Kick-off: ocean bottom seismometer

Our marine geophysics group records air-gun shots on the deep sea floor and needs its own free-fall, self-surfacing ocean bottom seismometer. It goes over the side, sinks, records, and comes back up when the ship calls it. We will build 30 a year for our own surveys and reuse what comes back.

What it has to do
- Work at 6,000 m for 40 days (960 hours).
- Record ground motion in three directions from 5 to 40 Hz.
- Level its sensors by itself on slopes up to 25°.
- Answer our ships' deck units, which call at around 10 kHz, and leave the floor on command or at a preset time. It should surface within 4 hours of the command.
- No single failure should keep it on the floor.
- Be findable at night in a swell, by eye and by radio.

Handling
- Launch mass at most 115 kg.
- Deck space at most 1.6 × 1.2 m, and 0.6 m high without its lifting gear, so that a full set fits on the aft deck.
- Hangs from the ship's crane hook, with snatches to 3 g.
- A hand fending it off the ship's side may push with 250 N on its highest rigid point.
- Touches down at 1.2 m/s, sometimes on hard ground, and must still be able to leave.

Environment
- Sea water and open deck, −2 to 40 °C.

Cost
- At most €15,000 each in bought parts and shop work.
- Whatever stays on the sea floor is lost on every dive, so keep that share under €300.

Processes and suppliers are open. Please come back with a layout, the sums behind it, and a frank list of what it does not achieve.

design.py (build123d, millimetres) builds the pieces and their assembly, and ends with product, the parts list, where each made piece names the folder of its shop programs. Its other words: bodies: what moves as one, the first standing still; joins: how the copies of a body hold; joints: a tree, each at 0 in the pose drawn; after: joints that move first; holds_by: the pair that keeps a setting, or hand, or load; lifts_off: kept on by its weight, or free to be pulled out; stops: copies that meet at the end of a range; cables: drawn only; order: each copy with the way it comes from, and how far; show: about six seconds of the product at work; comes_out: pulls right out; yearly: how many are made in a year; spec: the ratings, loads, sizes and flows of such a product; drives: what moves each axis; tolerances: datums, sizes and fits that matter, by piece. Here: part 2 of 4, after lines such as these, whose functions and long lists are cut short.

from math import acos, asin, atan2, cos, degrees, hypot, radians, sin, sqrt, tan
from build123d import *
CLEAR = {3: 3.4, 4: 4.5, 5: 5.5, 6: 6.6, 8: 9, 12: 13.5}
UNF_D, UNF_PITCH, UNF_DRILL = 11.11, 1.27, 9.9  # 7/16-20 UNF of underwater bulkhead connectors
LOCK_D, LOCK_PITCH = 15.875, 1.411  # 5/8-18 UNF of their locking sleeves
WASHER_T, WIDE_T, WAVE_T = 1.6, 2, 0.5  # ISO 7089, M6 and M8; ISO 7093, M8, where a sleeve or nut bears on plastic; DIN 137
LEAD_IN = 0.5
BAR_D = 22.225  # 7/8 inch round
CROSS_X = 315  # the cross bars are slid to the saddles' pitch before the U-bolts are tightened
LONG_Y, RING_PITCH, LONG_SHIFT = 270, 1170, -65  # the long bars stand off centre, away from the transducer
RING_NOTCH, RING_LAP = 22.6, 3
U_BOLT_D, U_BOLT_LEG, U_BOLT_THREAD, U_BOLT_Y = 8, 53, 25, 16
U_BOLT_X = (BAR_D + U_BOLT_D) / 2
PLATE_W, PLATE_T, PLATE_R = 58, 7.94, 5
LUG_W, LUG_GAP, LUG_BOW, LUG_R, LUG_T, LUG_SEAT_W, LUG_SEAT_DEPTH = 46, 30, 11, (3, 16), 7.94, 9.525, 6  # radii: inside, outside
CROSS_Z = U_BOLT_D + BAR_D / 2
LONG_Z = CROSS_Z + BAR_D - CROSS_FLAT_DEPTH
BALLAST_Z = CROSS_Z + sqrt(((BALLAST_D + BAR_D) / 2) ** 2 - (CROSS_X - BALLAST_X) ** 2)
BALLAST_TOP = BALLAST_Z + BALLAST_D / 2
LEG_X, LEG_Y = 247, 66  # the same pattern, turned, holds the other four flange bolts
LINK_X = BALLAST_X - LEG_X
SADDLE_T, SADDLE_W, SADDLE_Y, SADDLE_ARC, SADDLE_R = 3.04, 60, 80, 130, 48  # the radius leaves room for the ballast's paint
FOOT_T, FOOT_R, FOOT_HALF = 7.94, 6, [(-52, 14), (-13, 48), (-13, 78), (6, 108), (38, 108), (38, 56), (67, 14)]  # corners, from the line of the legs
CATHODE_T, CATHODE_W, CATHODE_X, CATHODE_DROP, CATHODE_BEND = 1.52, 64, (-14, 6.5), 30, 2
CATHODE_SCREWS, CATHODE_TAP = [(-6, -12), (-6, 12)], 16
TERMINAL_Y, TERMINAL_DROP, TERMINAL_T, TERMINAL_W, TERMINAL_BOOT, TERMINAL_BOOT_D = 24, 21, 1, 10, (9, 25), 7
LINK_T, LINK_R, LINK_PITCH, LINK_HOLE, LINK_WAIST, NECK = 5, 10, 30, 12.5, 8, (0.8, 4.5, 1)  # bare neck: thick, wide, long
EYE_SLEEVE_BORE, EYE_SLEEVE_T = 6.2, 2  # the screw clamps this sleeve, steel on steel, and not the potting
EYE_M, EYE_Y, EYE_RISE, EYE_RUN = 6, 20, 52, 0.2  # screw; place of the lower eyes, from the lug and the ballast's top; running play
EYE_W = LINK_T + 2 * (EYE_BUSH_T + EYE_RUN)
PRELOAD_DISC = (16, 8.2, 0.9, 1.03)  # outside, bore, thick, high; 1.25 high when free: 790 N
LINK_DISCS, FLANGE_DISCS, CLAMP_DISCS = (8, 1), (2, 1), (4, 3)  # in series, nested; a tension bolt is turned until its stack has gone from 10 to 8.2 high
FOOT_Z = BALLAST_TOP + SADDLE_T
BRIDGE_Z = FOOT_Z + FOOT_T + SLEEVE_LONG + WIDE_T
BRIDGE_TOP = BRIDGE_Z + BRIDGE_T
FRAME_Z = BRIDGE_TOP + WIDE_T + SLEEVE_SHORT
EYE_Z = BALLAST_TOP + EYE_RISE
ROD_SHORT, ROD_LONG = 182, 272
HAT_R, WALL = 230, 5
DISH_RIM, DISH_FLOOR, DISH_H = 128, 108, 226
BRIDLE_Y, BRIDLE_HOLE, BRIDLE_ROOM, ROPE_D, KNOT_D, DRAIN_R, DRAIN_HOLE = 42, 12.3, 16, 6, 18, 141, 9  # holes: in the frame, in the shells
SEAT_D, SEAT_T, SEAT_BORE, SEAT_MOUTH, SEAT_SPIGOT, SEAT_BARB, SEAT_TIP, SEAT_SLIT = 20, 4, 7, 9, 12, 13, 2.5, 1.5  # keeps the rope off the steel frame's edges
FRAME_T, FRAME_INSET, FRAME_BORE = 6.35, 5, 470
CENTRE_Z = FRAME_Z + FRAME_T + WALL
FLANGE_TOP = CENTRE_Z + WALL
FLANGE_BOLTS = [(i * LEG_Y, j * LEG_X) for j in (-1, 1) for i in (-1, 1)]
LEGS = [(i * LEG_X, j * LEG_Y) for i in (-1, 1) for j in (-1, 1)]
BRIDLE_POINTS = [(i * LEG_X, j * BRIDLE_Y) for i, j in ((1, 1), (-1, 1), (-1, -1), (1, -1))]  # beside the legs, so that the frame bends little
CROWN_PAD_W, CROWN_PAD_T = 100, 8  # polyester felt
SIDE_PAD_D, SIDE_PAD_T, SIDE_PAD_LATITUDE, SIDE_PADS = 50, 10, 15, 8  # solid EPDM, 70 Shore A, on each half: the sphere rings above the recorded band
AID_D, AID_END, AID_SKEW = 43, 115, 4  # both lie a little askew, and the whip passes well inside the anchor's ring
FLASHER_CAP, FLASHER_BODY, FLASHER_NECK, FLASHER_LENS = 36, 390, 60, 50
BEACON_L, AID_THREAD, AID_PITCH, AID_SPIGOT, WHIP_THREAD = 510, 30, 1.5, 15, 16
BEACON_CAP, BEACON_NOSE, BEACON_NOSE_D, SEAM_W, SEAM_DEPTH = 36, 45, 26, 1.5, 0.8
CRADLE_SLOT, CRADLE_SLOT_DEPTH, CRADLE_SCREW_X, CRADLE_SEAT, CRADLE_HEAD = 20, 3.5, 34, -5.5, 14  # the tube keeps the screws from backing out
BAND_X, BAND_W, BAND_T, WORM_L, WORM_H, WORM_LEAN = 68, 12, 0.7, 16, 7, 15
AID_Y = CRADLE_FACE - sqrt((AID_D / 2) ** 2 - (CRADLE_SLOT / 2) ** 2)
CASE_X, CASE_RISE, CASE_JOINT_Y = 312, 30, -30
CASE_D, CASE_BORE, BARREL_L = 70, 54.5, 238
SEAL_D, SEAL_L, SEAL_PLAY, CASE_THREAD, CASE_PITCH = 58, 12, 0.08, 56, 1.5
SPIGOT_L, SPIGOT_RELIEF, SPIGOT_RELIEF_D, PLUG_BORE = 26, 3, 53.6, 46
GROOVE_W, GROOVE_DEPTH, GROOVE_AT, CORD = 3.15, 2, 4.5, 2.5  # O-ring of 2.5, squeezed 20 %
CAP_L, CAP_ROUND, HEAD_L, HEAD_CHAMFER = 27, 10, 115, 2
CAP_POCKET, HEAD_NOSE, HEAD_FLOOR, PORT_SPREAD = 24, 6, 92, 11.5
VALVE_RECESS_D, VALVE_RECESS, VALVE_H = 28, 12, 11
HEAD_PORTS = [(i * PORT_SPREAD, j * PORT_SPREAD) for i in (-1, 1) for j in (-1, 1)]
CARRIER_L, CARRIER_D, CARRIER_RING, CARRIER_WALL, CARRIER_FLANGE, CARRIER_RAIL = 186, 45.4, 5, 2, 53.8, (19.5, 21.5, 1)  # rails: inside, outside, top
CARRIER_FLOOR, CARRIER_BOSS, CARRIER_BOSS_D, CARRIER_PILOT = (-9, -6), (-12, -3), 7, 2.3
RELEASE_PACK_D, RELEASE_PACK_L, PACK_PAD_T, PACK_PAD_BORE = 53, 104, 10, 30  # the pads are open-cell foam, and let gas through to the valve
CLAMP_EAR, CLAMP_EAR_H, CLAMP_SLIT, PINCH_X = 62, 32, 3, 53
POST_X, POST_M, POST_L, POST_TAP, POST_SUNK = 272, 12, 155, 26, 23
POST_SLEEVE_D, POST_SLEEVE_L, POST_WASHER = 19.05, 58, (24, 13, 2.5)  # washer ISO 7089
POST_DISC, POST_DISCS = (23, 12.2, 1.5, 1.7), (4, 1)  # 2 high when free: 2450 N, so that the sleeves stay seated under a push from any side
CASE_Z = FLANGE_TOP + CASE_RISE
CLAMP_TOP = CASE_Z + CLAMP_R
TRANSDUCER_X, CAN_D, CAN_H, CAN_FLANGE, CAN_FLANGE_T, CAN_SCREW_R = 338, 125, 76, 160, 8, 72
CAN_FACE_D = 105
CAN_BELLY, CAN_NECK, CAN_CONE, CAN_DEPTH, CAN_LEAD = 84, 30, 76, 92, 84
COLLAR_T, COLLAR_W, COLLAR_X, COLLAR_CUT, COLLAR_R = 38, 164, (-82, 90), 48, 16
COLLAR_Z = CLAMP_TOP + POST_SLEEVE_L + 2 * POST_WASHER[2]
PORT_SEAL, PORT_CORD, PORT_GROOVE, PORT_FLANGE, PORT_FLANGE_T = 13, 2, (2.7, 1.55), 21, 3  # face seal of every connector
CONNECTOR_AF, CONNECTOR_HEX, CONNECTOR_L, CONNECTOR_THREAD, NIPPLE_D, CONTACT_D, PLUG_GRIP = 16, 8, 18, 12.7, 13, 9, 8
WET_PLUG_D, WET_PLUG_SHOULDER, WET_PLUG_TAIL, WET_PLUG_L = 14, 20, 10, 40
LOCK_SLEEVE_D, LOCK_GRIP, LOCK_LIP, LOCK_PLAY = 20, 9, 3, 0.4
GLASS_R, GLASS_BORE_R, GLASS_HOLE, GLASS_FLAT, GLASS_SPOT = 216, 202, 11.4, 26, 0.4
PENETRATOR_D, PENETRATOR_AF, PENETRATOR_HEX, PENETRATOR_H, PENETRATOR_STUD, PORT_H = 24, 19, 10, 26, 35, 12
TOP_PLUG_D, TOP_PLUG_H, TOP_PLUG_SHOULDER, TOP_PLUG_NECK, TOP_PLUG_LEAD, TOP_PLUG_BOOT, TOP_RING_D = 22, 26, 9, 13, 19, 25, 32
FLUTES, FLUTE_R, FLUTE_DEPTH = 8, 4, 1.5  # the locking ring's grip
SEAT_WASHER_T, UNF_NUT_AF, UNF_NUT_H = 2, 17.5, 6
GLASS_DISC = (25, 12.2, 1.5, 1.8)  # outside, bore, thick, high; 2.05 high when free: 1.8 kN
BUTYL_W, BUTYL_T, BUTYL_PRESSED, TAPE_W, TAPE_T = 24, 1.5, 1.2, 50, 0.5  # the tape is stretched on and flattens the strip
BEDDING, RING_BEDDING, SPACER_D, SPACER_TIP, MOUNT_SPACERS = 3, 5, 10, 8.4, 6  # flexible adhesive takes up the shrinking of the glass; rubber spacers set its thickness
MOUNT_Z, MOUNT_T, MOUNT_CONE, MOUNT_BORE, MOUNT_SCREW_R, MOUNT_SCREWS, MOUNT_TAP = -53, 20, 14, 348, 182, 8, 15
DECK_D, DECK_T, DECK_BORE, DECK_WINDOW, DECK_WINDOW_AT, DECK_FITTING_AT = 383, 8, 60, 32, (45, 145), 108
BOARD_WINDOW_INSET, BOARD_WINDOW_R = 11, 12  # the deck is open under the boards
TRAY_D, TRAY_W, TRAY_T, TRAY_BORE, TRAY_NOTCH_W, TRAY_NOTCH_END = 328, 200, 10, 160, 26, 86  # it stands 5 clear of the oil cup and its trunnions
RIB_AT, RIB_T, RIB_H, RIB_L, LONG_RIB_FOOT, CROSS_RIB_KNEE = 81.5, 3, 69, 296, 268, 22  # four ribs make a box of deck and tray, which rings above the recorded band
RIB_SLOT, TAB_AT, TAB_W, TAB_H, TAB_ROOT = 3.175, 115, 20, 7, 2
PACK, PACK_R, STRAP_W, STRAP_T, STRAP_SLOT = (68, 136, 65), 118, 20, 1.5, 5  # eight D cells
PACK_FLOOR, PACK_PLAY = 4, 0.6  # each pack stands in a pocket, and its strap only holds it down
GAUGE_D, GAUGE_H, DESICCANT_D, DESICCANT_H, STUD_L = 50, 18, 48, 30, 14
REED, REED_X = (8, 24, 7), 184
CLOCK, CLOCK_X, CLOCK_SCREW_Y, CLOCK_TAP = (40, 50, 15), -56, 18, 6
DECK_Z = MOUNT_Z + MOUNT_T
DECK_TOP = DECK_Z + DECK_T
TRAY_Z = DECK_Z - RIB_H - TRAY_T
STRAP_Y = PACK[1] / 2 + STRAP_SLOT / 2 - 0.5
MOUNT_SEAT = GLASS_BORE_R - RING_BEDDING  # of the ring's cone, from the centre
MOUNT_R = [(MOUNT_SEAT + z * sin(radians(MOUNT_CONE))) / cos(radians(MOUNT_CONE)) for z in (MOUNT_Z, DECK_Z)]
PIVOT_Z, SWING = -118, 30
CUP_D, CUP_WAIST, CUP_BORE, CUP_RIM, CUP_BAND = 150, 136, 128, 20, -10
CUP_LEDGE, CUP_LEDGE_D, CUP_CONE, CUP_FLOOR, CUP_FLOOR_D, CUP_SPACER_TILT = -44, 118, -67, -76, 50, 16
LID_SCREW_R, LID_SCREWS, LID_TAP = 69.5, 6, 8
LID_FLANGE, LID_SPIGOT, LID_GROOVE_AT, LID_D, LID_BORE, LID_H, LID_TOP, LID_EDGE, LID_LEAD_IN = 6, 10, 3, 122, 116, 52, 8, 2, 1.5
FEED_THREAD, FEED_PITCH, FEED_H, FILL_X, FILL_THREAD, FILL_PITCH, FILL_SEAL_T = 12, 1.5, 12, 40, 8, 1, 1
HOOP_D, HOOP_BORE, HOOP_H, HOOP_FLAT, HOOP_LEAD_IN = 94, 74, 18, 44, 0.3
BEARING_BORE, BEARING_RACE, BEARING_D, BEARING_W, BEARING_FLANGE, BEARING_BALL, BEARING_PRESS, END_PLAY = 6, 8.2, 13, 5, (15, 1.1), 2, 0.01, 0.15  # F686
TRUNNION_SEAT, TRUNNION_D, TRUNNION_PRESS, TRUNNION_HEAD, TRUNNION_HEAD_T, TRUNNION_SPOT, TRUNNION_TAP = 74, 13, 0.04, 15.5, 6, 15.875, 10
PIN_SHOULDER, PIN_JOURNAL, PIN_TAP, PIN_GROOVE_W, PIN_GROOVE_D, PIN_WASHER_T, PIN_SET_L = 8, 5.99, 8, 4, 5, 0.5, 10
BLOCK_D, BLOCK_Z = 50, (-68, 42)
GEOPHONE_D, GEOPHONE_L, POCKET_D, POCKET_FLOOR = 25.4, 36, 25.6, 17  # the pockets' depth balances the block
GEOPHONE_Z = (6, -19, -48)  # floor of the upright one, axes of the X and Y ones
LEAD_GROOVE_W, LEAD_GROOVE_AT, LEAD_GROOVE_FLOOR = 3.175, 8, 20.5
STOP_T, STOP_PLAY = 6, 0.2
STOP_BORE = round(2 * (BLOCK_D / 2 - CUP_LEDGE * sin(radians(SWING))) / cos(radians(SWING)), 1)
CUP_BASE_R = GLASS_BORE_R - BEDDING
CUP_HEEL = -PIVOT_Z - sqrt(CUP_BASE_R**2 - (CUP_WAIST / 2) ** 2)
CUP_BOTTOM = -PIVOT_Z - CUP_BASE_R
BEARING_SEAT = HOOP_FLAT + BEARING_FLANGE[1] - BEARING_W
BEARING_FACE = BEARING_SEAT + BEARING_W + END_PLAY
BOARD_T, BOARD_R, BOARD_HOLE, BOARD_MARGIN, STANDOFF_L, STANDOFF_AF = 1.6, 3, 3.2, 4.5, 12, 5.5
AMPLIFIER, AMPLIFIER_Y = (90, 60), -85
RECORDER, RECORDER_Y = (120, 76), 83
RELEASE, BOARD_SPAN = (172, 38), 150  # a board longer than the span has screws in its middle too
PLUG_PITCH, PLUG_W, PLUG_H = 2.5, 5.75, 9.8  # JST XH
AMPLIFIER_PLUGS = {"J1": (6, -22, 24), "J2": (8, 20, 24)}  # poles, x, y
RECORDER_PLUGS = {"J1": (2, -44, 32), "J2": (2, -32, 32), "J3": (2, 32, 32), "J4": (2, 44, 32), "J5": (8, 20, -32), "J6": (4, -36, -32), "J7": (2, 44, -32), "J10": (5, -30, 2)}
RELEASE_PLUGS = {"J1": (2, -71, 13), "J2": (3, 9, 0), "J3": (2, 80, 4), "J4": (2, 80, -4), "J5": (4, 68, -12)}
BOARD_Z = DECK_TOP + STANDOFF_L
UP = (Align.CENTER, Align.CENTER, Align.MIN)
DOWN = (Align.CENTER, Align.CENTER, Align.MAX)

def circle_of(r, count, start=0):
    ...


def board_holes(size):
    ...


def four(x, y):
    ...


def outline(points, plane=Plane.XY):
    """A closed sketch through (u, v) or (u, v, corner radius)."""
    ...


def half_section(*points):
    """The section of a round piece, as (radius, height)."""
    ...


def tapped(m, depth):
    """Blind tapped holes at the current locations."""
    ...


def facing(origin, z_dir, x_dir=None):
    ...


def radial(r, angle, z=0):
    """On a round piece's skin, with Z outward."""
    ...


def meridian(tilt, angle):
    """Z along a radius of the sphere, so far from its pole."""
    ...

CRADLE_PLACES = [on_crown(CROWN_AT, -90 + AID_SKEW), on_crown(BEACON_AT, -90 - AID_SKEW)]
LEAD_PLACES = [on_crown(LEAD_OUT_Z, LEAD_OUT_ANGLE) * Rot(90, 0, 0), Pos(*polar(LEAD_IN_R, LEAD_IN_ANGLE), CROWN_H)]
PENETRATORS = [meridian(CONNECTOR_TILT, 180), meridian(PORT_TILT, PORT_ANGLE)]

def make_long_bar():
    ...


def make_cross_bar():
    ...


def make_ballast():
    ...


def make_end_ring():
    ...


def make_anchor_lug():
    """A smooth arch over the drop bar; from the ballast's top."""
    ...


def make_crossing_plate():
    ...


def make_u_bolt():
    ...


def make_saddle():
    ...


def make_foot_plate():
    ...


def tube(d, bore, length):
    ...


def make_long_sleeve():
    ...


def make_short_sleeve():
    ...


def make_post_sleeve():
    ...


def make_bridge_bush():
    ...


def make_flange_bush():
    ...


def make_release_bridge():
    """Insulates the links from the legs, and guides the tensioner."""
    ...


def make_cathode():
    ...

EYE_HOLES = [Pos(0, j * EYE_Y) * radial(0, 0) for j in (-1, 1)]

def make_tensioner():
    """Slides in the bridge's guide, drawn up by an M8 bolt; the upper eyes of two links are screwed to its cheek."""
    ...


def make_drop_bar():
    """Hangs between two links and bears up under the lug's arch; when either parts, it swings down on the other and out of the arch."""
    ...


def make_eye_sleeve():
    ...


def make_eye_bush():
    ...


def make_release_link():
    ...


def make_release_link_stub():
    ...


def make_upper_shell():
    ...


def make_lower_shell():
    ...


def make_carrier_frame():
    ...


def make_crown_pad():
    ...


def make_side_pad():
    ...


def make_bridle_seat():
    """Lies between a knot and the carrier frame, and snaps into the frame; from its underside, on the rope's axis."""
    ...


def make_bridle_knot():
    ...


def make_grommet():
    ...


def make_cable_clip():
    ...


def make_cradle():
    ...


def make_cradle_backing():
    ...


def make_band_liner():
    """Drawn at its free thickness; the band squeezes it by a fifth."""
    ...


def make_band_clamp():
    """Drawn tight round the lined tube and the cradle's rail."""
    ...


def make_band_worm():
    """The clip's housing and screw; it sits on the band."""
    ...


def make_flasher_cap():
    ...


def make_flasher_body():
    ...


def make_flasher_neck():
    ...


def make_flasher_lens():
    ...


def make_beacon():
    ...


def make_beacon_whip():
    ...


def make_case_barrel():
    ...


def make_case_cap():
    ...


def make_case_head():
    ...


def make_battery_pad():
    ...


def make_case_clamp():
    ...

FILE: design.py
def make_transducer():
    with BuildPart() as can:
        revolve(half_section((0, -CAN_DEPTH), (CAN_NECK / 2, -CAN_DEPTH, 3), (CAN_NECK / 2, -CAN_CONE), (CAN_BELLY / 2, -COLLAR_T - 6), (CAN_BELLY / 2, 0), (CAN_FLANGE / 2, 0),
                             (CAN_FLANGE / 2, CAN_FLANGE_T, 1), (CAN_D / 2, CAN_FLANGE_T), (CAN_D / 2, CAN_H, 5), (0, CAN_H)), Axis.Z)
        with BuildSketch(Plane.XY.offset(CAN_H)):  # seam of the radiating face
            Circle(CAN_FACE_D / 2 + SEAM_W)
            Circle(CAN_FACE_D / 2, mode=Mode.SUBTRACT)
        extrude(amount=-SEAM_DEPTH, mode=Mode.SUBTRACT)
        with Locations(radial(0, 90, -CAN_LEAD)):  # moulded cable entry
            Cylinder(6, CAN_NECK, align=UP)
        with Locations(*circle_of(CAN_SCREW_R, 4)):
            Hole(CLEAR[6] / 2)
    return can.part


def bulkhead_fitting(flange, across, hexagon, height, stud, stud_length, wet_plug=False):
    """A threaded stud, a flange with its O-ring groove, a hexagon and a nipple; for a wet plug the nipple is threaded and carries the contacts."""
    with BuildPart() as fitting:
        Cylinder(flange / 2, PORT_FLANGE_T, align=UP)
        with BuildSketch():
            RegularPolygon(across / 2, 6, major_radius=False)
        extrude(amount=hexagon)
        Cylinder((LOCK_D if wet_plug else NIPPLE_D) / 2, height, align=UP)
        if wet_plug:
            Cylinder(CONTACT_D / 2, height + PLUG_GRIP, align=UP)  # the pins as one boss
        Cylinder(stud / 2, stud_length, align=DOWN)
        with BuildSketch():
            Circle(PORT_SEAL / 2 + PORT_GROOVE[0])
            Circle(PORT_SEAL / 2, mode=Mode.SUBTRACT)
        extrude(amount=PORT_GROOVE[1], mode=Mode.SUBTRACT)
    return fitting.part


def make_case_connector():
    return bulkhead_fitting(PORT_FLANGE, CONNECTOR_AF, CONNECTOR_HEX, CONNECTOR_L, UNF_D, CONNECTOR_THREAD, wet_plug=True)


def make_relief_valve():
    return bulkhead_fitting(PORT_FLANGE, CONNECTOR_AF, CONNECTOR_HEX, VALVE_H, UNF_D, CONNECTOR_THREAD)


def wet_plug_section(shoulder, *tail):
    r, socket = WET_PLUG_D / 2, CONTACT_D / 2
    return half_section((0, PLUG_GRIP), (socket, PLUG_GRIP), (socket, 0), (r, 0), (r, shoulder), (WET_PLUG_TAIL / 2, shoulder), *tail)


def make_case_plug():
    with BuildPart() as plug:
        revolve(wet_plug_section(WET_PLUG_SHOULDER, (WET_PLUG_TAIL / 2 - 1, WET_PLUG_L), (0, WET_PLUG_L)), Axis.Z)
    return plug.part


def locking_sleeve(d, shoulder):
    """From the plug's face: screws on to the connector, and its lip bears on the plug's shoulder."""
    lip, room, c = (WET_PLUG_TAIL + LOCK_PLAY) / 2, (LOCK_D + LOCK_PLAY) / 2, LEAD_IN
    with BuildPart() as sleeve:
        revolve(half_section((LOCK_D / 2, -LOCK_GRIP), (d / 2 - c, -LOCK_GRIP), (d / 2, c - LOCK_GRIP), (d / 2, shoulder + LOCK_LIP, 2), (lip, shoulder + LOCK_LIP), (lip, shoulder),
                             (room, shoulder), (room, 0), (LOCK_D / 2, 0)), Axis.Z)
    return sleeve.part


def make_locking_sleeve():
    return locking_sleeve(LOCK_SLEEVE_D, WET_PLUG_SHOULDER)


# ================================================================ sphere
def hemisphere(penetrators):
    with BuildPart() as glass:
        with BuildSketch(Plane.XZ):
            Circle(GLASS_R)
            Circle(GLASS_BORE_R, mode=Mode.SUBTRACT)
            Rectangle(GLASS_R, GLASS_R, align=Align.MIN, mode=Mode.INTERSECT)
        revolve(axis=Axis.Z)
        for place in penetrators:  # a hole between two ground flats
            with Locations(place * Pos(0, 0, GLASS_R - GLASS_SPOT)):
                Cylinder(GLASS_FLAT / 2 + 1, 1, align=UP, mode=Mode.SUBTRACT)
                Hole(GLASS_HOLE / 2, 2 * (GLASS_R - GLASS_BORE_R))
            with Locations(place * Pos(0, 0, GLASS_BORE_R + GLASS_SPOT)):
                Cylinder(GLASS_FLAT / 2, 2, align=DOWN, mode=Mode.SUBTRACT)
    return glass.part


def make_upper_hemisphere():
    return hemisphere(PENETRATORS)


def make_lower_hemisphere():
    return hemisphere([])


def seam_section(width, thickness):
    """What lies between the glass and an arc that stands so far off it at the equator."""
    edge = sqrt(GLASS_R**2 - (width / 2) ** 2)
    with BuildSketch(Plane.XZ) as sketch:
        with BuildLine():
            ThreePointArc((edge, -width / 2), (GLASS_R, 0), (edge, width / 2))
            ThreePointArc((edge + TAPE_T, -width / 2), (GLASS_R + thickness, 0), (edge + TAPE_T, width / 2))
            for j in (-1, 1):
                Line((edge, j * width / 2), (edge + TAPE_T, j * width / 2))
        make_face()
    return sketch.sketch


def make_butyl_strip():
    with BuildPart() as strip:
        revolve(seam_section(BUTYL_W, BUTYL_T), Axis.Z)
    return strip.part


def make_seam_tape():
    with BuildPart() as tape:
        revolve(seam_section(TAPE_W, BUTYL_PRESSED + TAPE_T), Axis.Z)
        revolve(seam_section(BUTYL_W, BUTYL_PRESSED), Axis.Z, mode=Mode.SUBTRACT)
    return tape.part


def make_sphere_connector():
    return bulkhead_fitting(PENETRATOR_D, PENETRATOR_AF, PENETRATOR_HEX, PENETRATOR_H, UNF_D, PENETRATOR_STUD, wet_plug=True)


def make_vacuum_port():
    return bulkhead_fitting(PENETRATOR_D, PENETRATOR_AF, PENETRATOR_HEX, PORT_H, UNF_D, PENETRATOR_STUD)


def make_sphere_plug():
    r = TOP_PLUG_D / 2
    with BuildPart() as plug:
        revolve(wet_plug_section(TOP_PLUG_SHOULDER, (WET_PLUG_TAIL / 2, TOP_PLUG_NECK), (r, TOP_PLUG_NECK), (r, TOP_PLUG_H, 1.5), (0, TOP_PLUG_H)), Axis.Z)
        with Locations(radial(0, 90, TOP_PLUG_LEAD)):
            Cylinder(WET_PLUG_TAIL / 2, TOP_PLUG_BOOT, align=UP)
    return plug.part


def make_locking_ring():
    sleeve = locking_sleeve(TOP_RING_D, TOP_PLUG_SHOULDER)
    with BuildPart() as ring:
        add(sleeve)
        with PolarLocations(TOP_RING_D / 2 + FLUTE_R - FLUTE_DEPTH, FLUTES, 180 / FLUTES):
            Hole(FLUTE_R)
    return ring.part


def make_seat_washer():
    return tube(GLASS_DISC[0], GLASS_HOLE, SEAT_WASHER_T)


def make_disc_spring(d, bore, thickness, height):
    """At its working height."""
    with BuildPart() as disc:
        revolve(half_section((d / 2, 0), (d / 2, thickness), (bore / 2, height), (bore / 2, height - thickness)), Axis.Z)
    return disc.part


def stack_height(disc, count, nested):
    return count * (disc[3] + (nested - 1) * disc[2])


def stack_layers(disc, count, nested):
    """Packets of nested discs lie face to face."""
    return [Pos(0, 0, stack_height(disc, k, nested) + j * disc[2] + k % 2 * disc[3]) * Rot(180 * k, 0, 0) for k in range(count) for j in range(nested)]


CUP_SPACERS = [meridian(180 - CUP_SPACER_TILT, 120 * k) * Pos(0, 0, CUP_BASE_R) * Rot(180, 0, 0) for k in range(3)]
RING_SPACERS = [meridian(90 + MOUNT_CONE, 360 / MOUNT_SPACERS * k) * Pos(0, 0, MOUNT_SEAT) * Rot(180, 0, 0) for k in range(MOUNT_SPACERS)]


def make_spacer(height):
    with BuildPart() as spacer:
        Cone(SPACER_TIP / 2, SPACER_D / 2, height, align=DOWN)
    return spacer.part


def make_cup_bedding():
    with BuildPart() as bedding:
        with BuildSketch(Plane.XZ):
            Circle(GLASS_BORE_R)
            Circle(CUP_BASE_R, mode=Mode.SUBTRACT)
            Rectangle(CUP_WAIST / 2, GLASS_R, align=(Align.MIN, Align.MAX), mode=Mode.INTERSECT)
        revolve(axis=Axis.Z)
        with Locations(*CUP_SPACERS):
            Cylinder(SPACER_D / 2, 4 * BEDDING, mode=Mode.SUBTRACT)
    return bedding.part


def make_ring_bedding():
    with BuildPart() as bedding:
        with BuildSketch(Plane.XZ):
            Polygon((MOUNT_R[0], MOUNT_Z), (GLASS_R, MOUNT_Z - MOUNT_T / 2), (GLASS_R, DECK_Z - MOUNT_T / 2), (MOUNT_R[1], DECK_Z), align=None)
            Circle(GLASS_BORE_R, mode=Mode.INTERSECT)
        revolve(axis=Axis.Z)
        with Locations(*RING_SPACERS):
            Cylinder(SPACER_D / 2, 4 * RING_BEDDING, mode=Mode.SUBTRACT)
    return bedding.part


MOUNT_HOLES = circle_of(MOUNT_SCREW_R, MOUNT_SCREWS, 180 / MOUNT_SCREWS)
FITTING_HOLES, FINGER_HOLES = [[(i * j * DECK_FITTING_AT, j * DECK_FITTING_AT) for j in (-1, 1)] for i in (-1, 1)]
LONG_RIBS, CROSS_RIBS = [[Rot(0, 0, a) * Pos(RIB_AT, 0) for a in angles] for angles in ((0, 180), (90, 270))]
CLOCK_HOLES = [(CLOCK_X, j * CLOCK_SCREW_Y) for j in (-1, 1)]
STANDOFF_HOLES = [(x, y + at) for size, at in ((AMPLIFIER, AMPLIFIER_Y), (RECORDER, RECORDER_Y)) for x, y in board_holes(size)]
TRAY_PACKS, DECK_PACKS = [[Rot(0, 0, a) * Pos(PACK_R, 0) for a in angles] for angles in ((90, 270), (0, 180))]  # half of the cells stand high, so that afloat it heels and lifts the whip


def make_mounting_ring():
    with BuildPart() as ring:
        Cone(*MOUNT_R, MOUNT_T, align=UP)
        Hole(MOUNT_BORE / 2)
        with Locations(*[(*p, MOUNT_T) for p in MOUNT_HOLES]):
            tapped(5, MOUNT_TAP)
    return ring.part


def strap_slots(packs):
    with BuildSketch() as slots:
        with Locations(*[place * Pos(0, j * STRAP_Y) for place in packs for j in (-1, 1)]):
            SlotCenterToCenter(STRAP_W, STRAP_SLOT)
    return slots.sketch


def pack_pockets(packs):
    with BuildSketch() as pockets:
        with Locations(*packs):
            RectangleRounded(PACK[0] + PACK_PLAY, PACK[1] + PACK_PLAY, PACK[0] / 4)
    return pockets.sketch


def tab_lines(ribs):
    """The middle lines of the slots for the ribs' tabs."""
    return [[(place * Pos(0, j * TAB_AT + end * (TAB_W / 2 + TAB_ROOT))).position for end in (-1, 1)] for place in ribs for j in (-1, 1)]


def tab_slots(ribs):
    with BuildSketch() as slots:
        for start, end in tab_lines(ribs):
            SlotCenterPoint((start + end) / 2, end, RIB_SLOT)
    return slots.sketch


def make_deck():
    with BuildPart() as deck:
        Cylinder(DECK_D / 2, DECK_T, align=UP)
        Hole(DECK_BORE / 2)
        with Locations(*four(*DECK_WINDOW_AT), *FINGER_HOLES):  # the ways of the battery leads, and finger holes
            Hole(DECK_WINDOW / 2)
        with BuildSketch():
            for size, y in ((AMPLIFIER, AMPLIFIER_Y), (RECORDER, RECORDER_Y)):
                with Locations((0, y)):
                    RectangleRounded(*[side - 2 * BOARD_WINDOW_INSET for side in size], BOARD_WINDOW_R)
        extrude(amount=DECK_T, mode=Mode.SUBTRACT)
        extrude(Pos(0, 0, PACK_FLOOR) * pack_pockets(DECK_PACKS), DECK_T, mode=Mode.SUBTRACT)
        extrude(strap_slots(DECK_PACKS), DECK_T, mode=Mode.SUBTRACT)
        extrude(tab_slots(LONG_RIBS + CROSS_RIBS), DECK_T, both=True, mode=Mode.SUBTRACT)
        with Locations(*MOUNT_HOLES, *FITTING_HOLES):
            Hole(CLEAR[5] / 2)
        with Locations(*STANDOFF_HOLES, *CLOCK_HOLES):
            Hole(CLEAR[3] / 2)
    return deck.part


def make_battery_tray():
    with BuildPart() as tray:
        with BuildSketch():
            Circle(TRAY_D / 2)
            Rectangle(TRAY_W, TRAY_D + 2, mode=Mode.INTERSECT)
            Circle(TRAY_BORE / 2, mode=Mode.SUBTRACT)
            RectangleRounded(2 * TRAY_NOTCH_END, TRAY_NOTCH_W, STRAP_SLOT, mode=Mode.SUBTRACT)
        extrude(amount=TRAY_T)
        extrude(Pos(0, 0, PACK_FLOOR) * pack_pockets(TRAY_PACKS), TRAY_T, mode=Mode.SUBTRACT)
        extrude(strap_slots(TRAY_PACKS), TRAY_T, mode=Mode.SUBTRACT)
        extrude(tab_slots(LONG_RIBS), TRAY_T, both=True, mode=Mode.SUBTRACT)
    return tray.part


def tab(edge, sense):
    """The corners of a tab on a rib's edge, from the middle outward."""
    near, far, tip = TAB_AT - TAB_W / 2, TAB_AT + TAB_W / 2, edge + sense * TAB_H
    return [(*p, TAB_ROOT) for p in ((near, edge), (near, tip), (far, tip), (far, edge))]


def rib_outline(long):
    """From the middle of its top edge; a long rib has tabs in the tray too."""
    foot = [*tab(-RIB_H, -1), (LONG_RIB_FOOT / 2, -RIB_H)] if long else [(TRAY_W / 2, -RIB_H), (RIB_L / 2, -CROSS_RIB_KNEE)]
    half = [*foot, (RIB_L / 2, 0), *reversed(tab(0, 1))]
    return outline(half + [(-x, *rest) for x, *rest in reversed(half)])


def lap_lines(long):
    """The middle lines of the half laps: open at the top of a long rib, at the foot of a cross rib."""
    return [[Vector(i * RIB_AT, RIB_SLOT if long else -RIB_H - RIB_SLOT), Vector(i * RIB_AT, -RIB_H / 2)] for i in (-1, 1)]


def rib(long):
    with BuildPart() as web:
        with BuildSketch():
            add(rib_outline(long))
            for start, end in lap_lines(long):
                SlotCenterPoint((start + end) / 2, end, RIB_SLOT, mode=Mode.SUBTRACT)
        extrude(amount=RIB_T / 2, both=True)
    return web.part


def make_long_rib():
    return rib(True)


def make_cross_rib():
    return rib(False)


def make_battery_pack():
    with BuildPart() as pack:
        with BuildSketch():
            RectangleRounded(PACK[0], PACK[1], PACK[0] / 4)
        extrude(amount=PACK[2])
    return pack.part


def make_battery_strap():
    with BuildPart() as strap:
        with BuildSketch(Plane.YZ):
            with Locations((0, (PACK[2] - PACK_FLOOR) / 2)):
                RectangleRounded(PACK[1] + 2 * STRAP_T, PACK[2] + PACK_FLOOR + 2 * STRAP_T, STRAP_T)
                Rectangle(PACK[1], PACK[2] + PACK_FLOOR, mode=Mode.SUBTRACT)
        extrude(amount=STRAP_W / 2, both=True)
    return strap.part


def studded_can(d, height, stud=STUD_L):
    with BuildPart() as can:
        Cylinder(d / 2, height, align=UP)
        fillet(can.edges().group_by(Axis.Z)[-1], 2)
        Cylinder(5 / 2, stud, align=DOWN)
    return can.part


def make_vacuum_gauge():
    return studded_can(GAUGE_D, GAUGE_H)


def make_desiccant():
    return studded_can(DESICCANT_D, DESICCANT_H)


def make_clock_module():
    with BuildPart() as clock:
        with BuildSketch():
            RectangleRounded(*CLOCK[:2], BOARD_R)
        extrude(amount=CLOCK[2])
        with Locations(*[facing((0, j * CLOCK_SCREW_Y, 0), (0, 0, -1)) for j in (-1, 1)]):
            tapped(3, CLOCK_TAP)
    return clock.part


def make_reed_switch():
    with BuildPart() as reed:
        Box(*REED, align=UP)
    return reed.part


# ================================================================ gimbal
def make_oil_cup():
    r, bore = CUP_D / 2, CUP_BORE / 2
    with BuildPart() as cup:
        with BuildSketch(Plane.XZ):
            with BuildLine():
                Polyline((0, CUP_BOTTOM), (0, CUP_FLOOR), (CUP_FLOOR_D / 2, CUP_FLOOR), (CUP_LEDGE_D / 2, CUP_CONE), (CUP_LEDGE_D / 2, CUP_LEDGE), (bore, CUP_LEDGE),
                         (bore, CUP_RIM - 2), (bore + 0.7, CUP_RIM), (r - LEAD_IN, CUP_RIM), (r, CUP_RIM - LEAD_IN), (r, CUP_BAND), (CUP_WAIST / 2, CUP_BAND), (CUP_WAIST / 2, CUP_HEEL))
                RadiusArc((CUP_WAIST / 2, CUP_HEEL), (0, CUP_BOTTOM), CUP_BASE_R)  # follows the glass
            make_face()
        revolve(axis=Axis.Z)
        with Locations(*[radial(TRUNNION_SEAT, a) for a in (0, 180)]):
            Cylinder(TRUNNION_SPOT / 2, 2, align=UP, mode=Mode.SUBTRACT)
            Hole(TRUNNION_D / 2, TRUNNION_SEAT - bore + 2)
        with Locations(*[(*p, CUP_RIM) for p in circle_of(LID_SCREW_R, LID_SCREWS, 30)]):
            tapped(4, LID_TAP)
    return cup.part


def make_cup_lid():
    land, root, r, c = (CUP_BORE - SEAL_PLAY) / 2, CUP_BORE / 2 - GROOVE_DEPTH, CUP_D / 2, LEAD_IN
    with BuildPart() as lid:
        revolve(half_section((0, LID_H), (0, LID_H - LID_TOP), (LID_BORE / 2, LID_H - LID_TOP), (LID_BORE / 2, -LID_SPIGOT), (land - c, -LID_SPIGOT), (land, c - LID_SPIGOT),
                             (land, -LID_GROOVE_AT - GROOVE_W), (root, -LID_GROOVE_AT - GROOVE_W), (root, -LID_GROOVE_AT), (land, -LID_GROOVE_AT), (land, 0), (r - c, 0), (r, c),
                             (r, LID_FLANGE - LID_LEAD_IN), (r - LID_LEAD_IN, LID_FLANGE), (LID_D / 2, LID_FLANGE), (LID_D / 2, LID_H - LID_EDGE), (LID_D / 2 - LID_EDGE, LID_H)), Axis.Z)
        Hole(FEED_THREAD / 2)  # M12 x 1.5
        with Locations((FILL_X, 0)):
            Hole(FILL_THREAD / 2)  # M8 x 1
        with Locations(*circle_of(LID_SCREW_R, LID_SCREWS, 30)):
            Hole(CLEAR[4] / 2)
    return lid.part


def make_gimbal_hoop():
    seat = (BEARING_D - BEARING_PRESS) / 2
    with BuildPart() as hoop:
        Cylinder(HOOP_D / 2, HOOP_H)
        Hole(HOOP_BORE / 2)
        chamfer(hoop.edges().filter_by(GeomType.CIRCLE), LEAD_IN)
        Box(2 * HOOP_FLAT, 2 * HOOP_FLAT, HOOP_H, mode=Mode.INTERSECT)  # the flats index it, and the bearings' flanges lie on them
        with Locations(*[radial(HOOP_FLAT, 90 * k) for k in range(4)]):
            CounterSinkHole(seat, seat + HOOP_LEAD_IN, HOOP_H, 90)  # seat of an F686 bearing, N7; each pair is reamed in one pass
    return hoop.part


def make_bearing_outer_ring():
    with BuildPart() as ring:
        Cylinder(BEARING_D / 2, BEARING_W, align=UP)
        with Locations((0, 0, BEARING_W)):
            Cylinder(BEARING_FLANGE[0] / 2, BEARING_FLANGE[1], align=DOWN)
        Hole((BEARING_RACE + 0.1) / 2)
        with Locations((0, 0, BEARING_W / 2)):
            Torus((BEARING_BORE + BEARING_D) / 4, BEARING_BALL / 2 + 0.05, mode=Mode.SUBTRACT)
    return ring.part


def make_bearing_inner_ring():
    with BuildPart() as ring:
        Cylinder(BEARING_RACE / 2, BEARING_W, align=UP)
        Hole(BEARING_BORE / 2)
        with Locations((0, 0, BEARING_W / 2)):
            Torus((BEARING_BORE + BEARING_D) / 4, BEARING_BALL / 2)  # the balls as one ring
    return ring.part


def make_sensor_block():
    (low, top), r = BLOCK_Z, BLOCK_D / 2
    with BuildPart() as block:
        with Locations((0, 0, low)):
            Cylinder(r, top - low, align=UP)
        chamfer(block.edges().filter_by(GeomType.CIRCLE), LEAD_IN)
        with Locations((0, 0, GEOPHONE_Z[0])):
            Cylinder(POCKET_D / 2, top, align=UP, mode=Mode.SUBTRACT)
        for angle, z in ((0, GEOPHONE_Z[1]), (90, GEOPHONE_Z[2])):
            with Locations(radial(-POCKET_FLOOR, angle, z)):
                Cylinder(POCKET_D / 2, BLOCK_D, align=UP, mode=Mode.SUBTRACT)
            with Locations(radial(LEAD_GROOVE_FLOOR, angle, z) * Pos(0, LEAD_GROOVE_AT)):  # the leads run up here
                Box(top - z, LEAD_GROOVE_W, r, align=(Align.MIN, Align.CENTER, Align.MIN), mode=Mode.SUBTRACT)
        with Locations(radial(0, 90)):  # reamed through for the pivot pin
            Hole(BEARING_BORE / 2)
        with Locations(radial(r, 180)):
            Hole(4 / 2, r)  # M4, for its set screw
    return block.part


def make_trunnion():
    """From the head's underside; pressed through the cup's wall, and drawn out by its M5 thread."""
    seat, fit = (TRUNNION_D + TRUNNION_PRESS) / 2, CUP_BORE / 2 - TRUNNION_SEAT
    shoulder, tip, c = BEARING_FACE - TRUNNION_SEAT, BEARING_SEAT - TRUNNION_SEAT, LEAD_IN
    with BuildPart() as pin:
        revolve(half_section((0, tip), (PIN_JOURNAL / 2 - c, tip), (PIN_JOURNAL / 2, tip + c), (PIN_JOURNAL / 2, shoulder), (PIN_SHOULDER / 2, shoulder), (PIN_SHOULDER / 2, fit),
                             (seat - c, fit), (seat, fit + 2 * c), (seat, 0), (TRUNNION_HEAD / 2, 0), (TRUNNION_HEAD / 2, TRUNNION_HEAD_T), (0, TRUNNION_HEAD_T)), Axis.Z)
        with Locations((0, 0, TRUNNION_HEAD_T)):
            tapped(5, TRUNNION_TAP)
    return pin.part


def make_pivot_pin():
    """Runs through the block and both inner bearings; the set screw in its groove centres the block."""
    r, c = PIN_JOURNAL / 2, HOOP_LEAD_IN
    half = [(PIN_GROOVE_D / 2, PIN_GROOVE_W / 2), (r, PIN_GROOVE_W / 2), (r, BEARING_FACE - c), (r - c, BEARING_FACE), (0, BEARING_FACE)]
    with BuildPart() as pin:
        revolve(half_section(*half, *[(x, -z) for x, z in reversed(half)]), Axis.Z)
        with Locations(*[facing((0, 0, j * BEARING_FACE), (0, 0, j)) for j in (-1, 1)]):
            tapped(3, PIN_TAP)
    return pin.part


def make_stop_ring():
    return tube(CUP_BORE - STOP_PLAY, STOP_BORE, STOP_T)

def make_geophone():
    with BuildPart() as geophone:
        Cylinder(GEOPHONE_D / 2, GEOPHONE_L, align=UP)
        chamfer(geophone.edges().filter_by(GeomType.CIRCLE), LEAD_IN)
        with Locations((0, -5, GEOPHONE_L), (0, 5, GEOPHONE_L)):  # terminals
            Cylinder(0.8, 2.5, align=UP)
    return geophone.part


def make_feed_through():
    return bulkhead_fitting(PORT_FLANGE, 17, 8, FEED_H, FEED_THREAD, LID_TOP)


def make_fill_plug():
    with BuildPart() as plug:
        Cylinder(FILL_THREAD / 2, 8, align=DOWN)
        Cylinder(6, 3, align=UP)
        with BuildSketch(Plane.XY.offset(3)):
            RegularPolygon(2, 6, major_radius=False)
        extrude(amount=-4, mode=Mode.SUBTRACT)
    return plug.part


# ================================================================ boards
def board(size):
    with BuildPart() as pcb:
        with BuildSketch():
            RectangleRounded(*size, BOARD_R)
        extrude(amount=BOARD_T)
        with Locations(*board_holes(size)):
            Hole(BOARD_HOLE / 2)
    return pcb.part


def make_amplifier_board():
    return board(AMPLIFIER)


def make_recorder_board():
    return board(RECORDER)


def make_release_board():
    return board(RELEASE)


def make_board_plug(poles):
    """A keyed plug in its socket."""
    with BuildPart() as plug:
        Box(poles * PLUG_PITCH + 2.4, PLUG_W, 7, align=UP)
        Box(poles * PLUG_PITCH + 0.7, 4.1, PLUG_H, align=UP)
    return plug.part


# ================================================================ standard parts
def make_cap_screw(m, length):
    head, key = {3: (5.5, 2.5), 4: (7, 3), 5: (8.5, 4), 6: (10, 5), 8: (13, 6)}[m]
    with BuildPart() as screw:
        Cylinder(m / 2, length, align=DOWN)
        Cylinder(head / 2, m, align=UP)
        chamfer(screw.edges().group_by(Axis.Z)[-1], m / 10)
        with BuildSketch(Plane.XY.offset(m)):
            RegularPolygon(key / 2, 6, major_radius=False)
        extrude(amount=-0.55 * m, mode=Mode.SUBTRACT)
    return screw.part


def make_set_screw(m, length):
    with BuildPart() as screw:
        Cylinder(m / 2, length, align=DOWN)
        chamfer(screw.edges().group_by(Axis.Z)[0], 0.12 * m)
        with BuildSketch():
            RegularPolygon(m / 4, 6, major_radius=False)
        extrude(amount=-0.6 * m, mode=Mode.SUBTRACT)
    return screw.part


def make_tapping_screw():
    with BuildPart() as screw:
        revolve(half_section((0, -9.5), (0.3, -9.5), (1.45, -7.2), (1.45, 0), (2.75, 0), (2.75, 2.4, 1), (0, 2.4)), Axis.Z)
    return screw.part


def make_hex_bolt(length):
    with BuildPart() as bolt:
        with BuildSketch():
            RegularPolygon(13 / 2, 6, major_radius=False)
        extrude(amount=5.3)
        Cylinder(8 / 2, length, align=DOWN)
    return bolt.part


def make_nut(m, across, height, insert=0):
    with BuildPart() as nut:
        with BuildSketch():
            RegularPolygon(across / 2, 6, major_radius=False)
        extrude(amount=height)
        if insert:
            with Locations((0, 0, height)):
                Cone(0.47 * across, 0.4 * across, insert, align=UP)
        Hole(m / 2)
    return nut.part


def make_standoff():
    with BuildPart() as standoff:
        Cylinder(0.59 * STANDOFF_AF, STANDOFF_L, align=UP)
        chamfer(standoff.edges().filter_by(GeomType.CIRCLE), 0.08 * STANDOFF_AF)
        with BuildSketch():
            RegularPolygon(STANDOFF_AF / 2, 6, major_radius=False, rotation=30)
        extrude(amount=STANDOFF_L, mode=Mode.INTERSECT)
        Hole(3 / 2)
    return standoff.part


def make_rod(m, length):
    with BuildPart() as rod:
        Cylinder(m / 2, length, align=DOWN)
    return rod.part


def make_o_ring(bore, cord=CORD):
    with BuildPart() as ring:
        Torus((bore + cord) / 2, cord / 2)
    return ring.part


def make_ring_terminal():
    """A stainless lug; its crimp and the lead's end are moulded in rubber."""
    start, end = TERMINAL_BOOT
    with BuildPart() as terminal:
        with BuildSketch():
            Circle(TERMINAL_W / 2)
            Rectangle(start, TERMINAL_W / 2, align=(Align.MIN, Align.CENTER))
            Circle(5.3 / 2, mode=Mode.SUBTRACT)
        extrude(amount=TERMINAL_T)
        with Locations(radial(start, 0, TERMINAL_T / 2)):
            Cylinder(TERMINAL_BOOT_D / 2, end - start, align=UP)
    return terminal.part


# ================================================================ places
SIDES = [Pos(-LEG_X, 0) * Rot(0, 0, 180), Pos(LEG_X, 0)]
CROSSINGS = [Pos(i * CROSS_X, j * LONG_Y) for i in (-1, 1) for j in (-1, 1)]
ALONG_X, ALONG_Y, FLIP = Rot(0, 90, 0), Rot(-90, 0, 0), Rot(180, 0, 0)
SPHERE = Pos(0, 0, CENTRE_Z)
HALVES = [SPHERE, SPHERE * FLIP]
CRADLES = [half * place for half, place in zip(HALVES, CRADLE_PLACES)]
GROMMETS = [SPHERE * place for place in LEAD_PLACES]
FLASHER, BEACON = [cradle * Pos(AID_END, AID_Y) * Rot(0, -90, 0) for cradle in CRADLES]
BANDS = [cradle * Pos(i * BAND_X, AID_Y) for cradle in CRADLES for i in (-1, 1)]
DROP_BARS = [side * Pos(LINK_X, 0, EYE_Z) for side in SIDES]
STUBS = [at * Rot(0, 0, a) * Pos(0, EYE_Y) for at in DROP_BARS for a in (180, 0)]
EYES = [at * Pos(0, 0, z) * hole for z in (0, LINK_PITCH) for at in DROP_BARS for hole in EYE_HOLES]
CATHODES = [side * Pos(2 * CATHODE_SCREWS[0][0], 0, BRIDGE_Z) * Rot(0, 0, 180) for side in SIDES]  # they hang behind the links
CATHODE_FACE = (CATHODES[1] * Pos(CATHODE_X[1], 0)).position.X
GIMBAL = SPHERE * Pos(0, 0, PIVOT_Z)
LID = GIMBAL * Pos(0, 0, CUP_RIM)
GEOPHONES = [GIMBAL * Pos(0, 0, GEOPHONE_Z[0]), GIMBAL * radial(-POCKET_FLOOR, 0, GEOPHONE_Z[1]), GIMBAL * radial(-POCKET_FLOOR, 90, GEOPHONE_Z[2])]
BEARINGS = [GIMBAL * radial(BEARING_SEAT, a) for a in (0, 180, 90, 270)]
PIN_ENDS = [GIMBAL * radial(BEARING_FACE, a) for a in (90, 270)]
GLASS_SEATS = [SPHERE * place * Pos(0, 0, GLASS_R - GLASS_SPOT) for place in PENETRATORS]
GLASS_BACKS = [SPHERE * place * Pos(0, 0, GLASS_BORE_R + GLASS_SPOT) * FLIP for place in PENETRATORS]
TOP_PLUG = GLASS_SEATS[0] * Pos(0, 0, PENETRATOR_H)
HEAD = Pos(CASE_X, CASE_JOINT_Y, CASE_Z) * ALONG_Y
CAP = HEAD * Pos(0, 0, -BARREL_L) * FLIP
CARRIER = Pos(CASE_X, CASE_JOINT_Y + HEAD_FLOOR - CARRIER_L / 2, CASE_Z) * Rot(0, 0, 90)
CLAMPS = [Pos(CASE_X, j * LEG_Y, CASE_Z) * Rot(90, 0, 0) for j in (-1, 1)]
TRANSDUCER = Pos(TRANSDUCER_X, 0, COLLAR_Z + COLLAR_T)
PORTS = [*[HEAD * Pos(*p, HEAD_L) for p in HEAD_PORTS], *GLASS_SEATS, LID * Pos(0, 0, LID_H), CAP * Pos(0, 0, CAP_L - VALVE_RECESS)]
WET_PLUGS = [at * Pos(0, 0, CONNECTOR_L) for at in PORTS[:4]]  # sphere, rear links, transducer, front links
POSTS = [(POST_X, j * LEG_Y) for j in (-1, 1)]
BOARDS = [(SPHERE * Pos(0, AMPLIFIER_Y, BOARD_Z), AMPLIFIER, AMPLIFIER_PLUGS), (SPHERE * Pos(0, RECORDER_Y, BOARD_Z), RECORDER, RECORDER_PLUGS), (CARRIER * Pos(0, 0, CARRIER_BOSS[1]), RELEASE, RELEASE_PLUGS)]
BOARD_PLUGS = [(poles, place * Pos(x, y, BOARD_T)) for place, _, plugs in BOARDS for poles, x, y in plugs.values()]
TERMINALS = {(i, j): facing((i * CATHODE_FACE, j * TERMINAL_Y, BRIDGE_Z - TERMINAL_DROP), (-i, 0, 0), (0, j, 0)) for i in (-1, 1) for j in (-1, 1)}
SPRUNG = {  # where plastic is clamped, disc springs lie between a wide washer and a plain one: seats, discs
    "link": ([side * Pos(LINK_X, 0, BRIDGE_TOP) for side in SIDES], LINK_DISCS),
    "flange": ([Pos(*p, FLANGE_TOP) for p in FLANGE_BOLTS], FLANGE_DISCS),
    "clamp": ([Pos(*p, CLAMP_TOP) for p in LEGS[2:]], CLAMP_DISCS),
}
DISCS = {(role, k): [at * Pos(0, 0, WIDE_T) * layer for at in seats] for role, (seats, discs) in SPRUNG.items() for k, layer in enumerate(stack_layers(PRELOAD_DISC, *discs))}
WIDE_WASHERS = {**{role: seats for role, (seats, _) in SPRUNG.items()}, "short leg": [Pos(*p, FLANGE_TOP) for p in LEGS[:2]],
                "under bridge": [Pos(*p, BRIDGE_Z - WIDE_T) for p in LEGS], "on bridge": [Pos(*p, BRIDGE_TOP) for p in LEGS]}
WASHERS = {**{role: [at * Pos(0, 0, WIDE_T + stack_height(PRELOAD_DISC, *discs)) for at in seats] for role, (seats, discs) in SPRUNG.items()},
           "long leg": [Pos(*p, FLANGE_TOP) for p in LEGS[2:]], "bolt head": [Pos(*p, FRAME_Z - WASHER_T) for p in FLANGE_BOLTS[:2]]}
NUTS = {**{role: [at * Pos(0, 0, WASHER_T) for at in WASHERS[role]] for role in ("flange", "clamp", "long leg")}, "short leg": [at * Pos(0, 0, WIDE_T) for at in WIDE_WASHERS["short leg"]]}
POST_STACK = COLLAR_Z + COLLAR_T + POST_WASHER[2]
POST_WASHER_Z = [CLAMP_TOP, COLLAR_Z - POST_WASHER[2], COLLAR_Z + COLLAR_T, POST_STACK + stack_height(POST_DISC, *POST_DISCS)]
CAN_SEATS = [TRANSDUCER * Pos(*p, CAN_FLANGE_T) for p in circle_of(CAN_SCREW_R, 4)]
DECK_SEATS = [SPHERE * Pos(*p, DECK_TOP) for p in MOUNT_HOLES]
BRIDLE_SEATS = [Pos(*p, FRAME_Z - SEAT_T) for p in BRIDLE_POINTS]
KNOTS = [tuple((at * Pos(0, 0, -sqrt(KNOT_D**2 - SEAT_MOUTH**2) / 2)).position) for at in BRIDLE_SEATS]
PACKS = [SPHERE * Pos(0, 0, z + PACK_FLOOR) * at for z, places in ((TRAY_Z, TRAY_PACKS), (DECK_Z, DECK_PACKS)) for at in places]
SIDE_PAD_R = HAT_R - WALL - SIDE_PAD_T  # drawn free; glass and shell squeeze it by a tenth
PADS = [half * meridian(90 - SIDE_PAD_LATITUDE, (k + 0.5) * 360 / SIDE_PADS) for half in HALVES for k in range(SIDE_PADS)]
CARRIER_END = HEAD_FLOOR - CARRIER_L
PAD_FITTED = (CARRIER_END + BARREL_L - SPIGOT_L - RELEASE_PACK_L) / 2
RELEASE_PACK_TOP = CARRIER_END - PAD_FITTED

if __name__ == "__main__":
    long_bar, cross_bar, ballast, end_ring, lug = make_long_bar(), make_cross_bar(), make_ballast(), make_end_ring(), make_anchor_lug()
    crossing_plate, u_bolt, saddle, foot_plate, bridge = make_crossing_plate(), make_u_bolt(), make_saddle(), make_foot_plate(), make_release_bridge()
    long_sleeve, short_sleeve, cathode, tensioner, terminal = make_long_sleeve(), make_short_sleeve(), make_cathode(), make_tensioner(), make_ring_terminal()
    drop_bar = make_drop_bar()
    link, stub, crown_pad, side_pad, knot, clip = make_release_link(), make_release_link_stub(), make_crown_pad(), make_side_pad(), make_bridle_knot(), make_cable_clip()
    cradle, backing, band, worm, clamp, battery_pad = make_cradle(), make_cradle_backing(), make_band_clamp(), make_band_worm(), make_case_clamp(), make_battery_pad()
    bridge_bush, flange_bush, post_sleeve, bridle_seat, lock_sleeve = make_bridge_bush(), make_flange_bush(), make_post_sleeve(), make_bridle_seat(), make_locking_sleeve()
    connector, wet_plug, seat_washer, disc_spring = make_case_connector(), make_case_plug(), make_seat_washer(), make_disc_spring(*GLASS_DISC)
    pack, strap, geophone, trunnion = make_battery_pack(), make_battery_strap(), make_geophone(), make_trunnion()
    inner_ring, outer_ring, cup_spacer, ring_spacer = make_bearing_inner_ring(), make_bearing_outer_ring(), make_spacer(BEDDING), make_spacer(RING_BEDDING)
    plug = {poles: make_board_plug(poles) for poles, _ in BOARD_PLUGS}
    screw = {size: make_cap_screw(*size) for size in ((3, 6), (3, 12), (4, 12), (5, 10), (5, 16), (5, 20), (6, 16), (6, 25), (6, 45), (8, 30))}
    flange_bolt, tension_bolt, tapping_screw, case_seal = make_hex_bolt(35), make_hex_bolt(50), make_tapping_screw(), make_o_ring(SEAL_D - 2 * GROOVE_DEPTH)
    nut_5, lock_nut_5, lock_nut_6, lock_nut_8 = make_nut(5, 8, 4.7), make_nut(5, 8, 4.7, 1.5), make_nut(6, 10, 5.2, 1.8), make_nut(8, 13, 6.8, 2.4)
    unf_nut, standoff, port_seal = make_nut(UNF_D, UNF_NUT_AF, UNF_NUT_H), make_standoff(), make_o_ring(PORT_SEAL, PORT_CORD)
    wave_5, wave_6, washer_3, washer_6, washer_8 = tube(11, 5.3, WAVE_T), tube(12, 6.4, WAVE_T), tube(7, 3.2, PIN_WASHER_T), tube(12, 6.4, WASHER_T), tube(16, 8.4, WASHER_T)
    wide_washer, preload_spring, grommet = tube(24, 8.4, WIDE_T), make_disc_spring(*PRELOAD_DISC), make_grommet()
    short_rod, long_rod, post_rod = make_rod(8, ROD_SHORT), make_rod(8, ROD_LONG), make_rod(POST_M, POST_L)
    post_washer, post_spring, post_nut = tube(*POST_WASHER), make_disc_spring(*POST_DISC), make_nut(POST_M, 18, 10.8, 3.6)
    eye_sleeve, eye_bush, liner, long_rib, cross_rib = make_eye_sleeve(), make_eye_bush(), make_band_liner(), make_long_rib(), make_cross_rib()

    assembly = Compound(children=[
        *[Pos(i * CROSS_X, 0, CROSS_Z) * ALONG_Y * cross_bar for i in (-1, 1)],  # Cross bar
        *[side * Pos(LINK_X, 0, BALLAST_Z) * ALONG_Y * ballast for side in SIDES],  # Ballast
        *[side * Pos(LINK_X, LUG_T / 2, BALLAST_TOP) * Rot(90, 0, 0) * lug for side in SIDES],  # Anchor lug
        *[Pos(LONG_SHIFT, j * LONG_Y, LONG_Z) * ALONG_X * long_bar for j in (-1, 1)],  # Long bar
        *[Pos(LONG_SHIFT, j * LONG_Y, LONG_Z - (RING_NOTCH - BAR_D) / 2) * Rot(0, 0, a) * Pos(-RING_PITCH / 2, 0) * end_ring for j in (-1, 1) for a in (0, 180)],  # End ring
        *[at * Pos(0, j * U_BOLT_Y, CROSS_Z) * u_bolt for at in CROSSINGS for j in (-1, 1)],  # U-bolt
        *[at * Pos(0, 0, LONG_Z + BAR_D / 2) * crossing_plate for at in CROSSINGS],  # Crossing plate
        *[at * Pos(i * U_BOLT_X, j * U_BOLT_Y, LONG_Z + BAR_D / 2 + PLATE_T) * lock_nut_8 for at in CROSSINGS for i in (-1, 1) for j in (-1, 1)],  # Crossing nut
        *[at * drop_bar for at in DROP_BARS],  # Drop bar
        *[at * FLIP * stub for at in STUBS],  # Release link stub
        *[at * Pos(0, 0, LINK_PITCH) * link for at in STUBS],  # Release link
        *[at * Rot(a, 0, 0) * Pos(0, 0, LINK_T / 2) * eye_bush for at in EYES for a in (0, 180)],  # Eye bush
        *[at * Pos(0, 0, EYE_W / 2) * eye_sleeve for at in EYES],  # Eye sleeve
        *[at * Pos(0, 0, EYE_W / 2 + EYE_SLEEVE_T) * screw[EYE_M, 16] for at in EYES],  # Link screw
        *[side * Pos(LINK_X, j * SADDLE_Y, BALLAST_TOP - SADDLE_R) * saddle for side in SIDES for j in (-1, 1)],  # Saddle
        *[side * Pos(0, 0, FOOT_Z) * foot_plate for side in SIDES],  # Foot plate
        *[Pos(*p, FOOT_Z + ROD_SHORT) * short_rod for p in LEGS[:2]],  # Short leg rod
        *[Pos(*p, FOOT_Z + ROD_LONG) * long_rod for p in LEGS[2:]],  # Long leg rod
        *[Pos(*p, FOOT_Z + FOOT_T) * long_sleeve for p in LEGS],  # Long sleeve
        *[Pos(*p, CLAMP_TOP + POST_WASHER[2]) * post_sleeve for p in POSTS],  # Post sleeve
        *[Pos(*p, BRIDGE_TOP + WIDE_T) * short_sleeve for p in LEGS],  # Short sleeve
        *[Pos(*p, BRIDGE_Z) * bridge_bush for p in LEGS],  # Bridge bush
        *[Pos(*p, FRAME_Z + FRAME_T) * flange_bush for p in LEGS],  # Flange bush
        *[side * Pos(0, 0, BRIDGE_Z) * bridge for side in SIDES],  # Release bridge
        *[at * cathode for at in CATHODES],  # Cathode
        *[at * terminal for at in TERMINALS.values()],  # Ring terminal
        *[at * Pos(0, 0, TERMINAL_T) * screw[5, 10] for at in TERMINALS.values()],  # Terminal screw
        *[at * Pos(0, 0, -CATHODE_T) * FLIP * lock_nut_5 for at in TERMINALS.values()],  # Lock nut M5
        *[side * Pos(*p, BRIDGE_Z - CATHODE_T) * FLIP * screw[5, 16] for side in SIDES for p in CATHODE_SCREWS],  # Cathode screw
        *[side * Pos(LINK_X, 0, EYE_Z + LINK_PITCH) * tensioner for side in SIDES],  # Tensioner
        *[at * preload_spring for places in DISCS.values() for at in places],  # Preload spring
        *[at * Pos(0, 0, WASHER_T) * tension_bolt for at in WASHERS["link"]],  # Tension bolt
        Pos(0, 0, FRAME_Z) * make_carrier_frame(),  # Carrier frame-1
        HALVES[0] * make_upper_shell(),  # Upper shell-1
        HALVES[1] * make_lower_shell(),  # Lower shell-1
        *[Pos(*p, FRAME_Z - WASHER_T) * FLIP * flange_bolt for p in FLANGE_BOLTS],  # Flange bolt
        *[at * wide_washer for places in WIDE_WASHERS.values() for at in places],  # Wide washer
        *[at * washer_8 for places in WASHERS.values() for at in places],  # Washer M8
        *[at * lock_nut_8 for places in NUTS.values() for at in places],  # Lock nut M8
        *[Pos(*p, FRAME_Z) * clip for p in FLANGE_BOLTS[2:]],  # Cable clip
        *[at * bridle_seat for at in BRIDLE_SEATS],  # Bridle seat
        *[Pos(*p) * knot for p in KNOTS],  # Bridle knot
        *[at * grommet for at in GROMMETS],  # Grommet
        *[half * Pos(0, 0, DISH_H - WALL - CROWN_PAD_T) * crown_pad for half in HALVES],  # Crown pad
        *[at * Pos(0, 0, SIDE_PAD_R) * side_pad for at in PADS],  # Side pad
        *[at * cradle for at in CRADLES],  # Cradle
        *[at * backing for at in CRADLES],  # Cradle backing
        *[at * facing((i * CRADLE_SCREW_X, CRADLE_SEAT, 0), (0, -1, 0)) * screw[8, 30] for at in CRADLES for i in (-1, 1)],  # Cradle screw
        *[at * liner for at in BANDS],  # Band liner
        *[at * band for at in BANDS],  # Band clamp
        *[at * Rot(WORM_LEAN, 0, 0) * worm for at in BANDS],  # Band worm
        FLASHER * make_flasher_cap(),  # Flasher cap-1
        FLASHER * Pos(0, 0, FLASHER_CAP) * make_flasher_body(),  # Flasher body-1
        FLASHER * Pos(0, 0, FLASHER_CAP + FLASHER_BODY) * make_flasher_neck(),  # Flasher neck-1
        FLASHER * Pos(0, 0, FLASHER_CAP + FLASHER_BODY + FLASHER_NECK) * make_flasher_lens(),  # Flasher lens-1
        BEACON * make_beacon(),  # Beacon-1
        BEACON * Pos(0, 0, BEACON_L) * make_beacon_whip(),  # Beacon whip-1
        *[at * clamp for at in CLAMPS],  # Case clamp
        *[at * facing((PINCH_X, CLAMP_EAR_H / 2 + WASHER_T, 0), (0, 1, 0)) * screw[6, 45] for at in CLAMPS],  # Pinch screw
        *[at * facing((PINCH_X, j * CLAMP_EAR_H / 2, 0), (0, j, 0)) * washer_6 for j in (1, -1) for at in CLAMPS],  # Washer M6
        *[at * facing((PINCH_X, -CLAMP_EAR_H / 2 - WASHER_T, 0), (0, -1, 0)) * lock_nut_6 for at in CLAMPS],  # Lock nut M6
        HEAD * make_case_head(),  # Case head-1
        HEAD * Pos(0, 0, -BARREL_L) * make_case_barrel(),  # Case barrel-1
        CAP * make_case_cap(),  # Case cap-1
        *[at * Pos(0, 0, -GROOVE_AT - GROOVE_W / 2) * case_seal for at in (HEAD, CAP)],  # Case O-ring
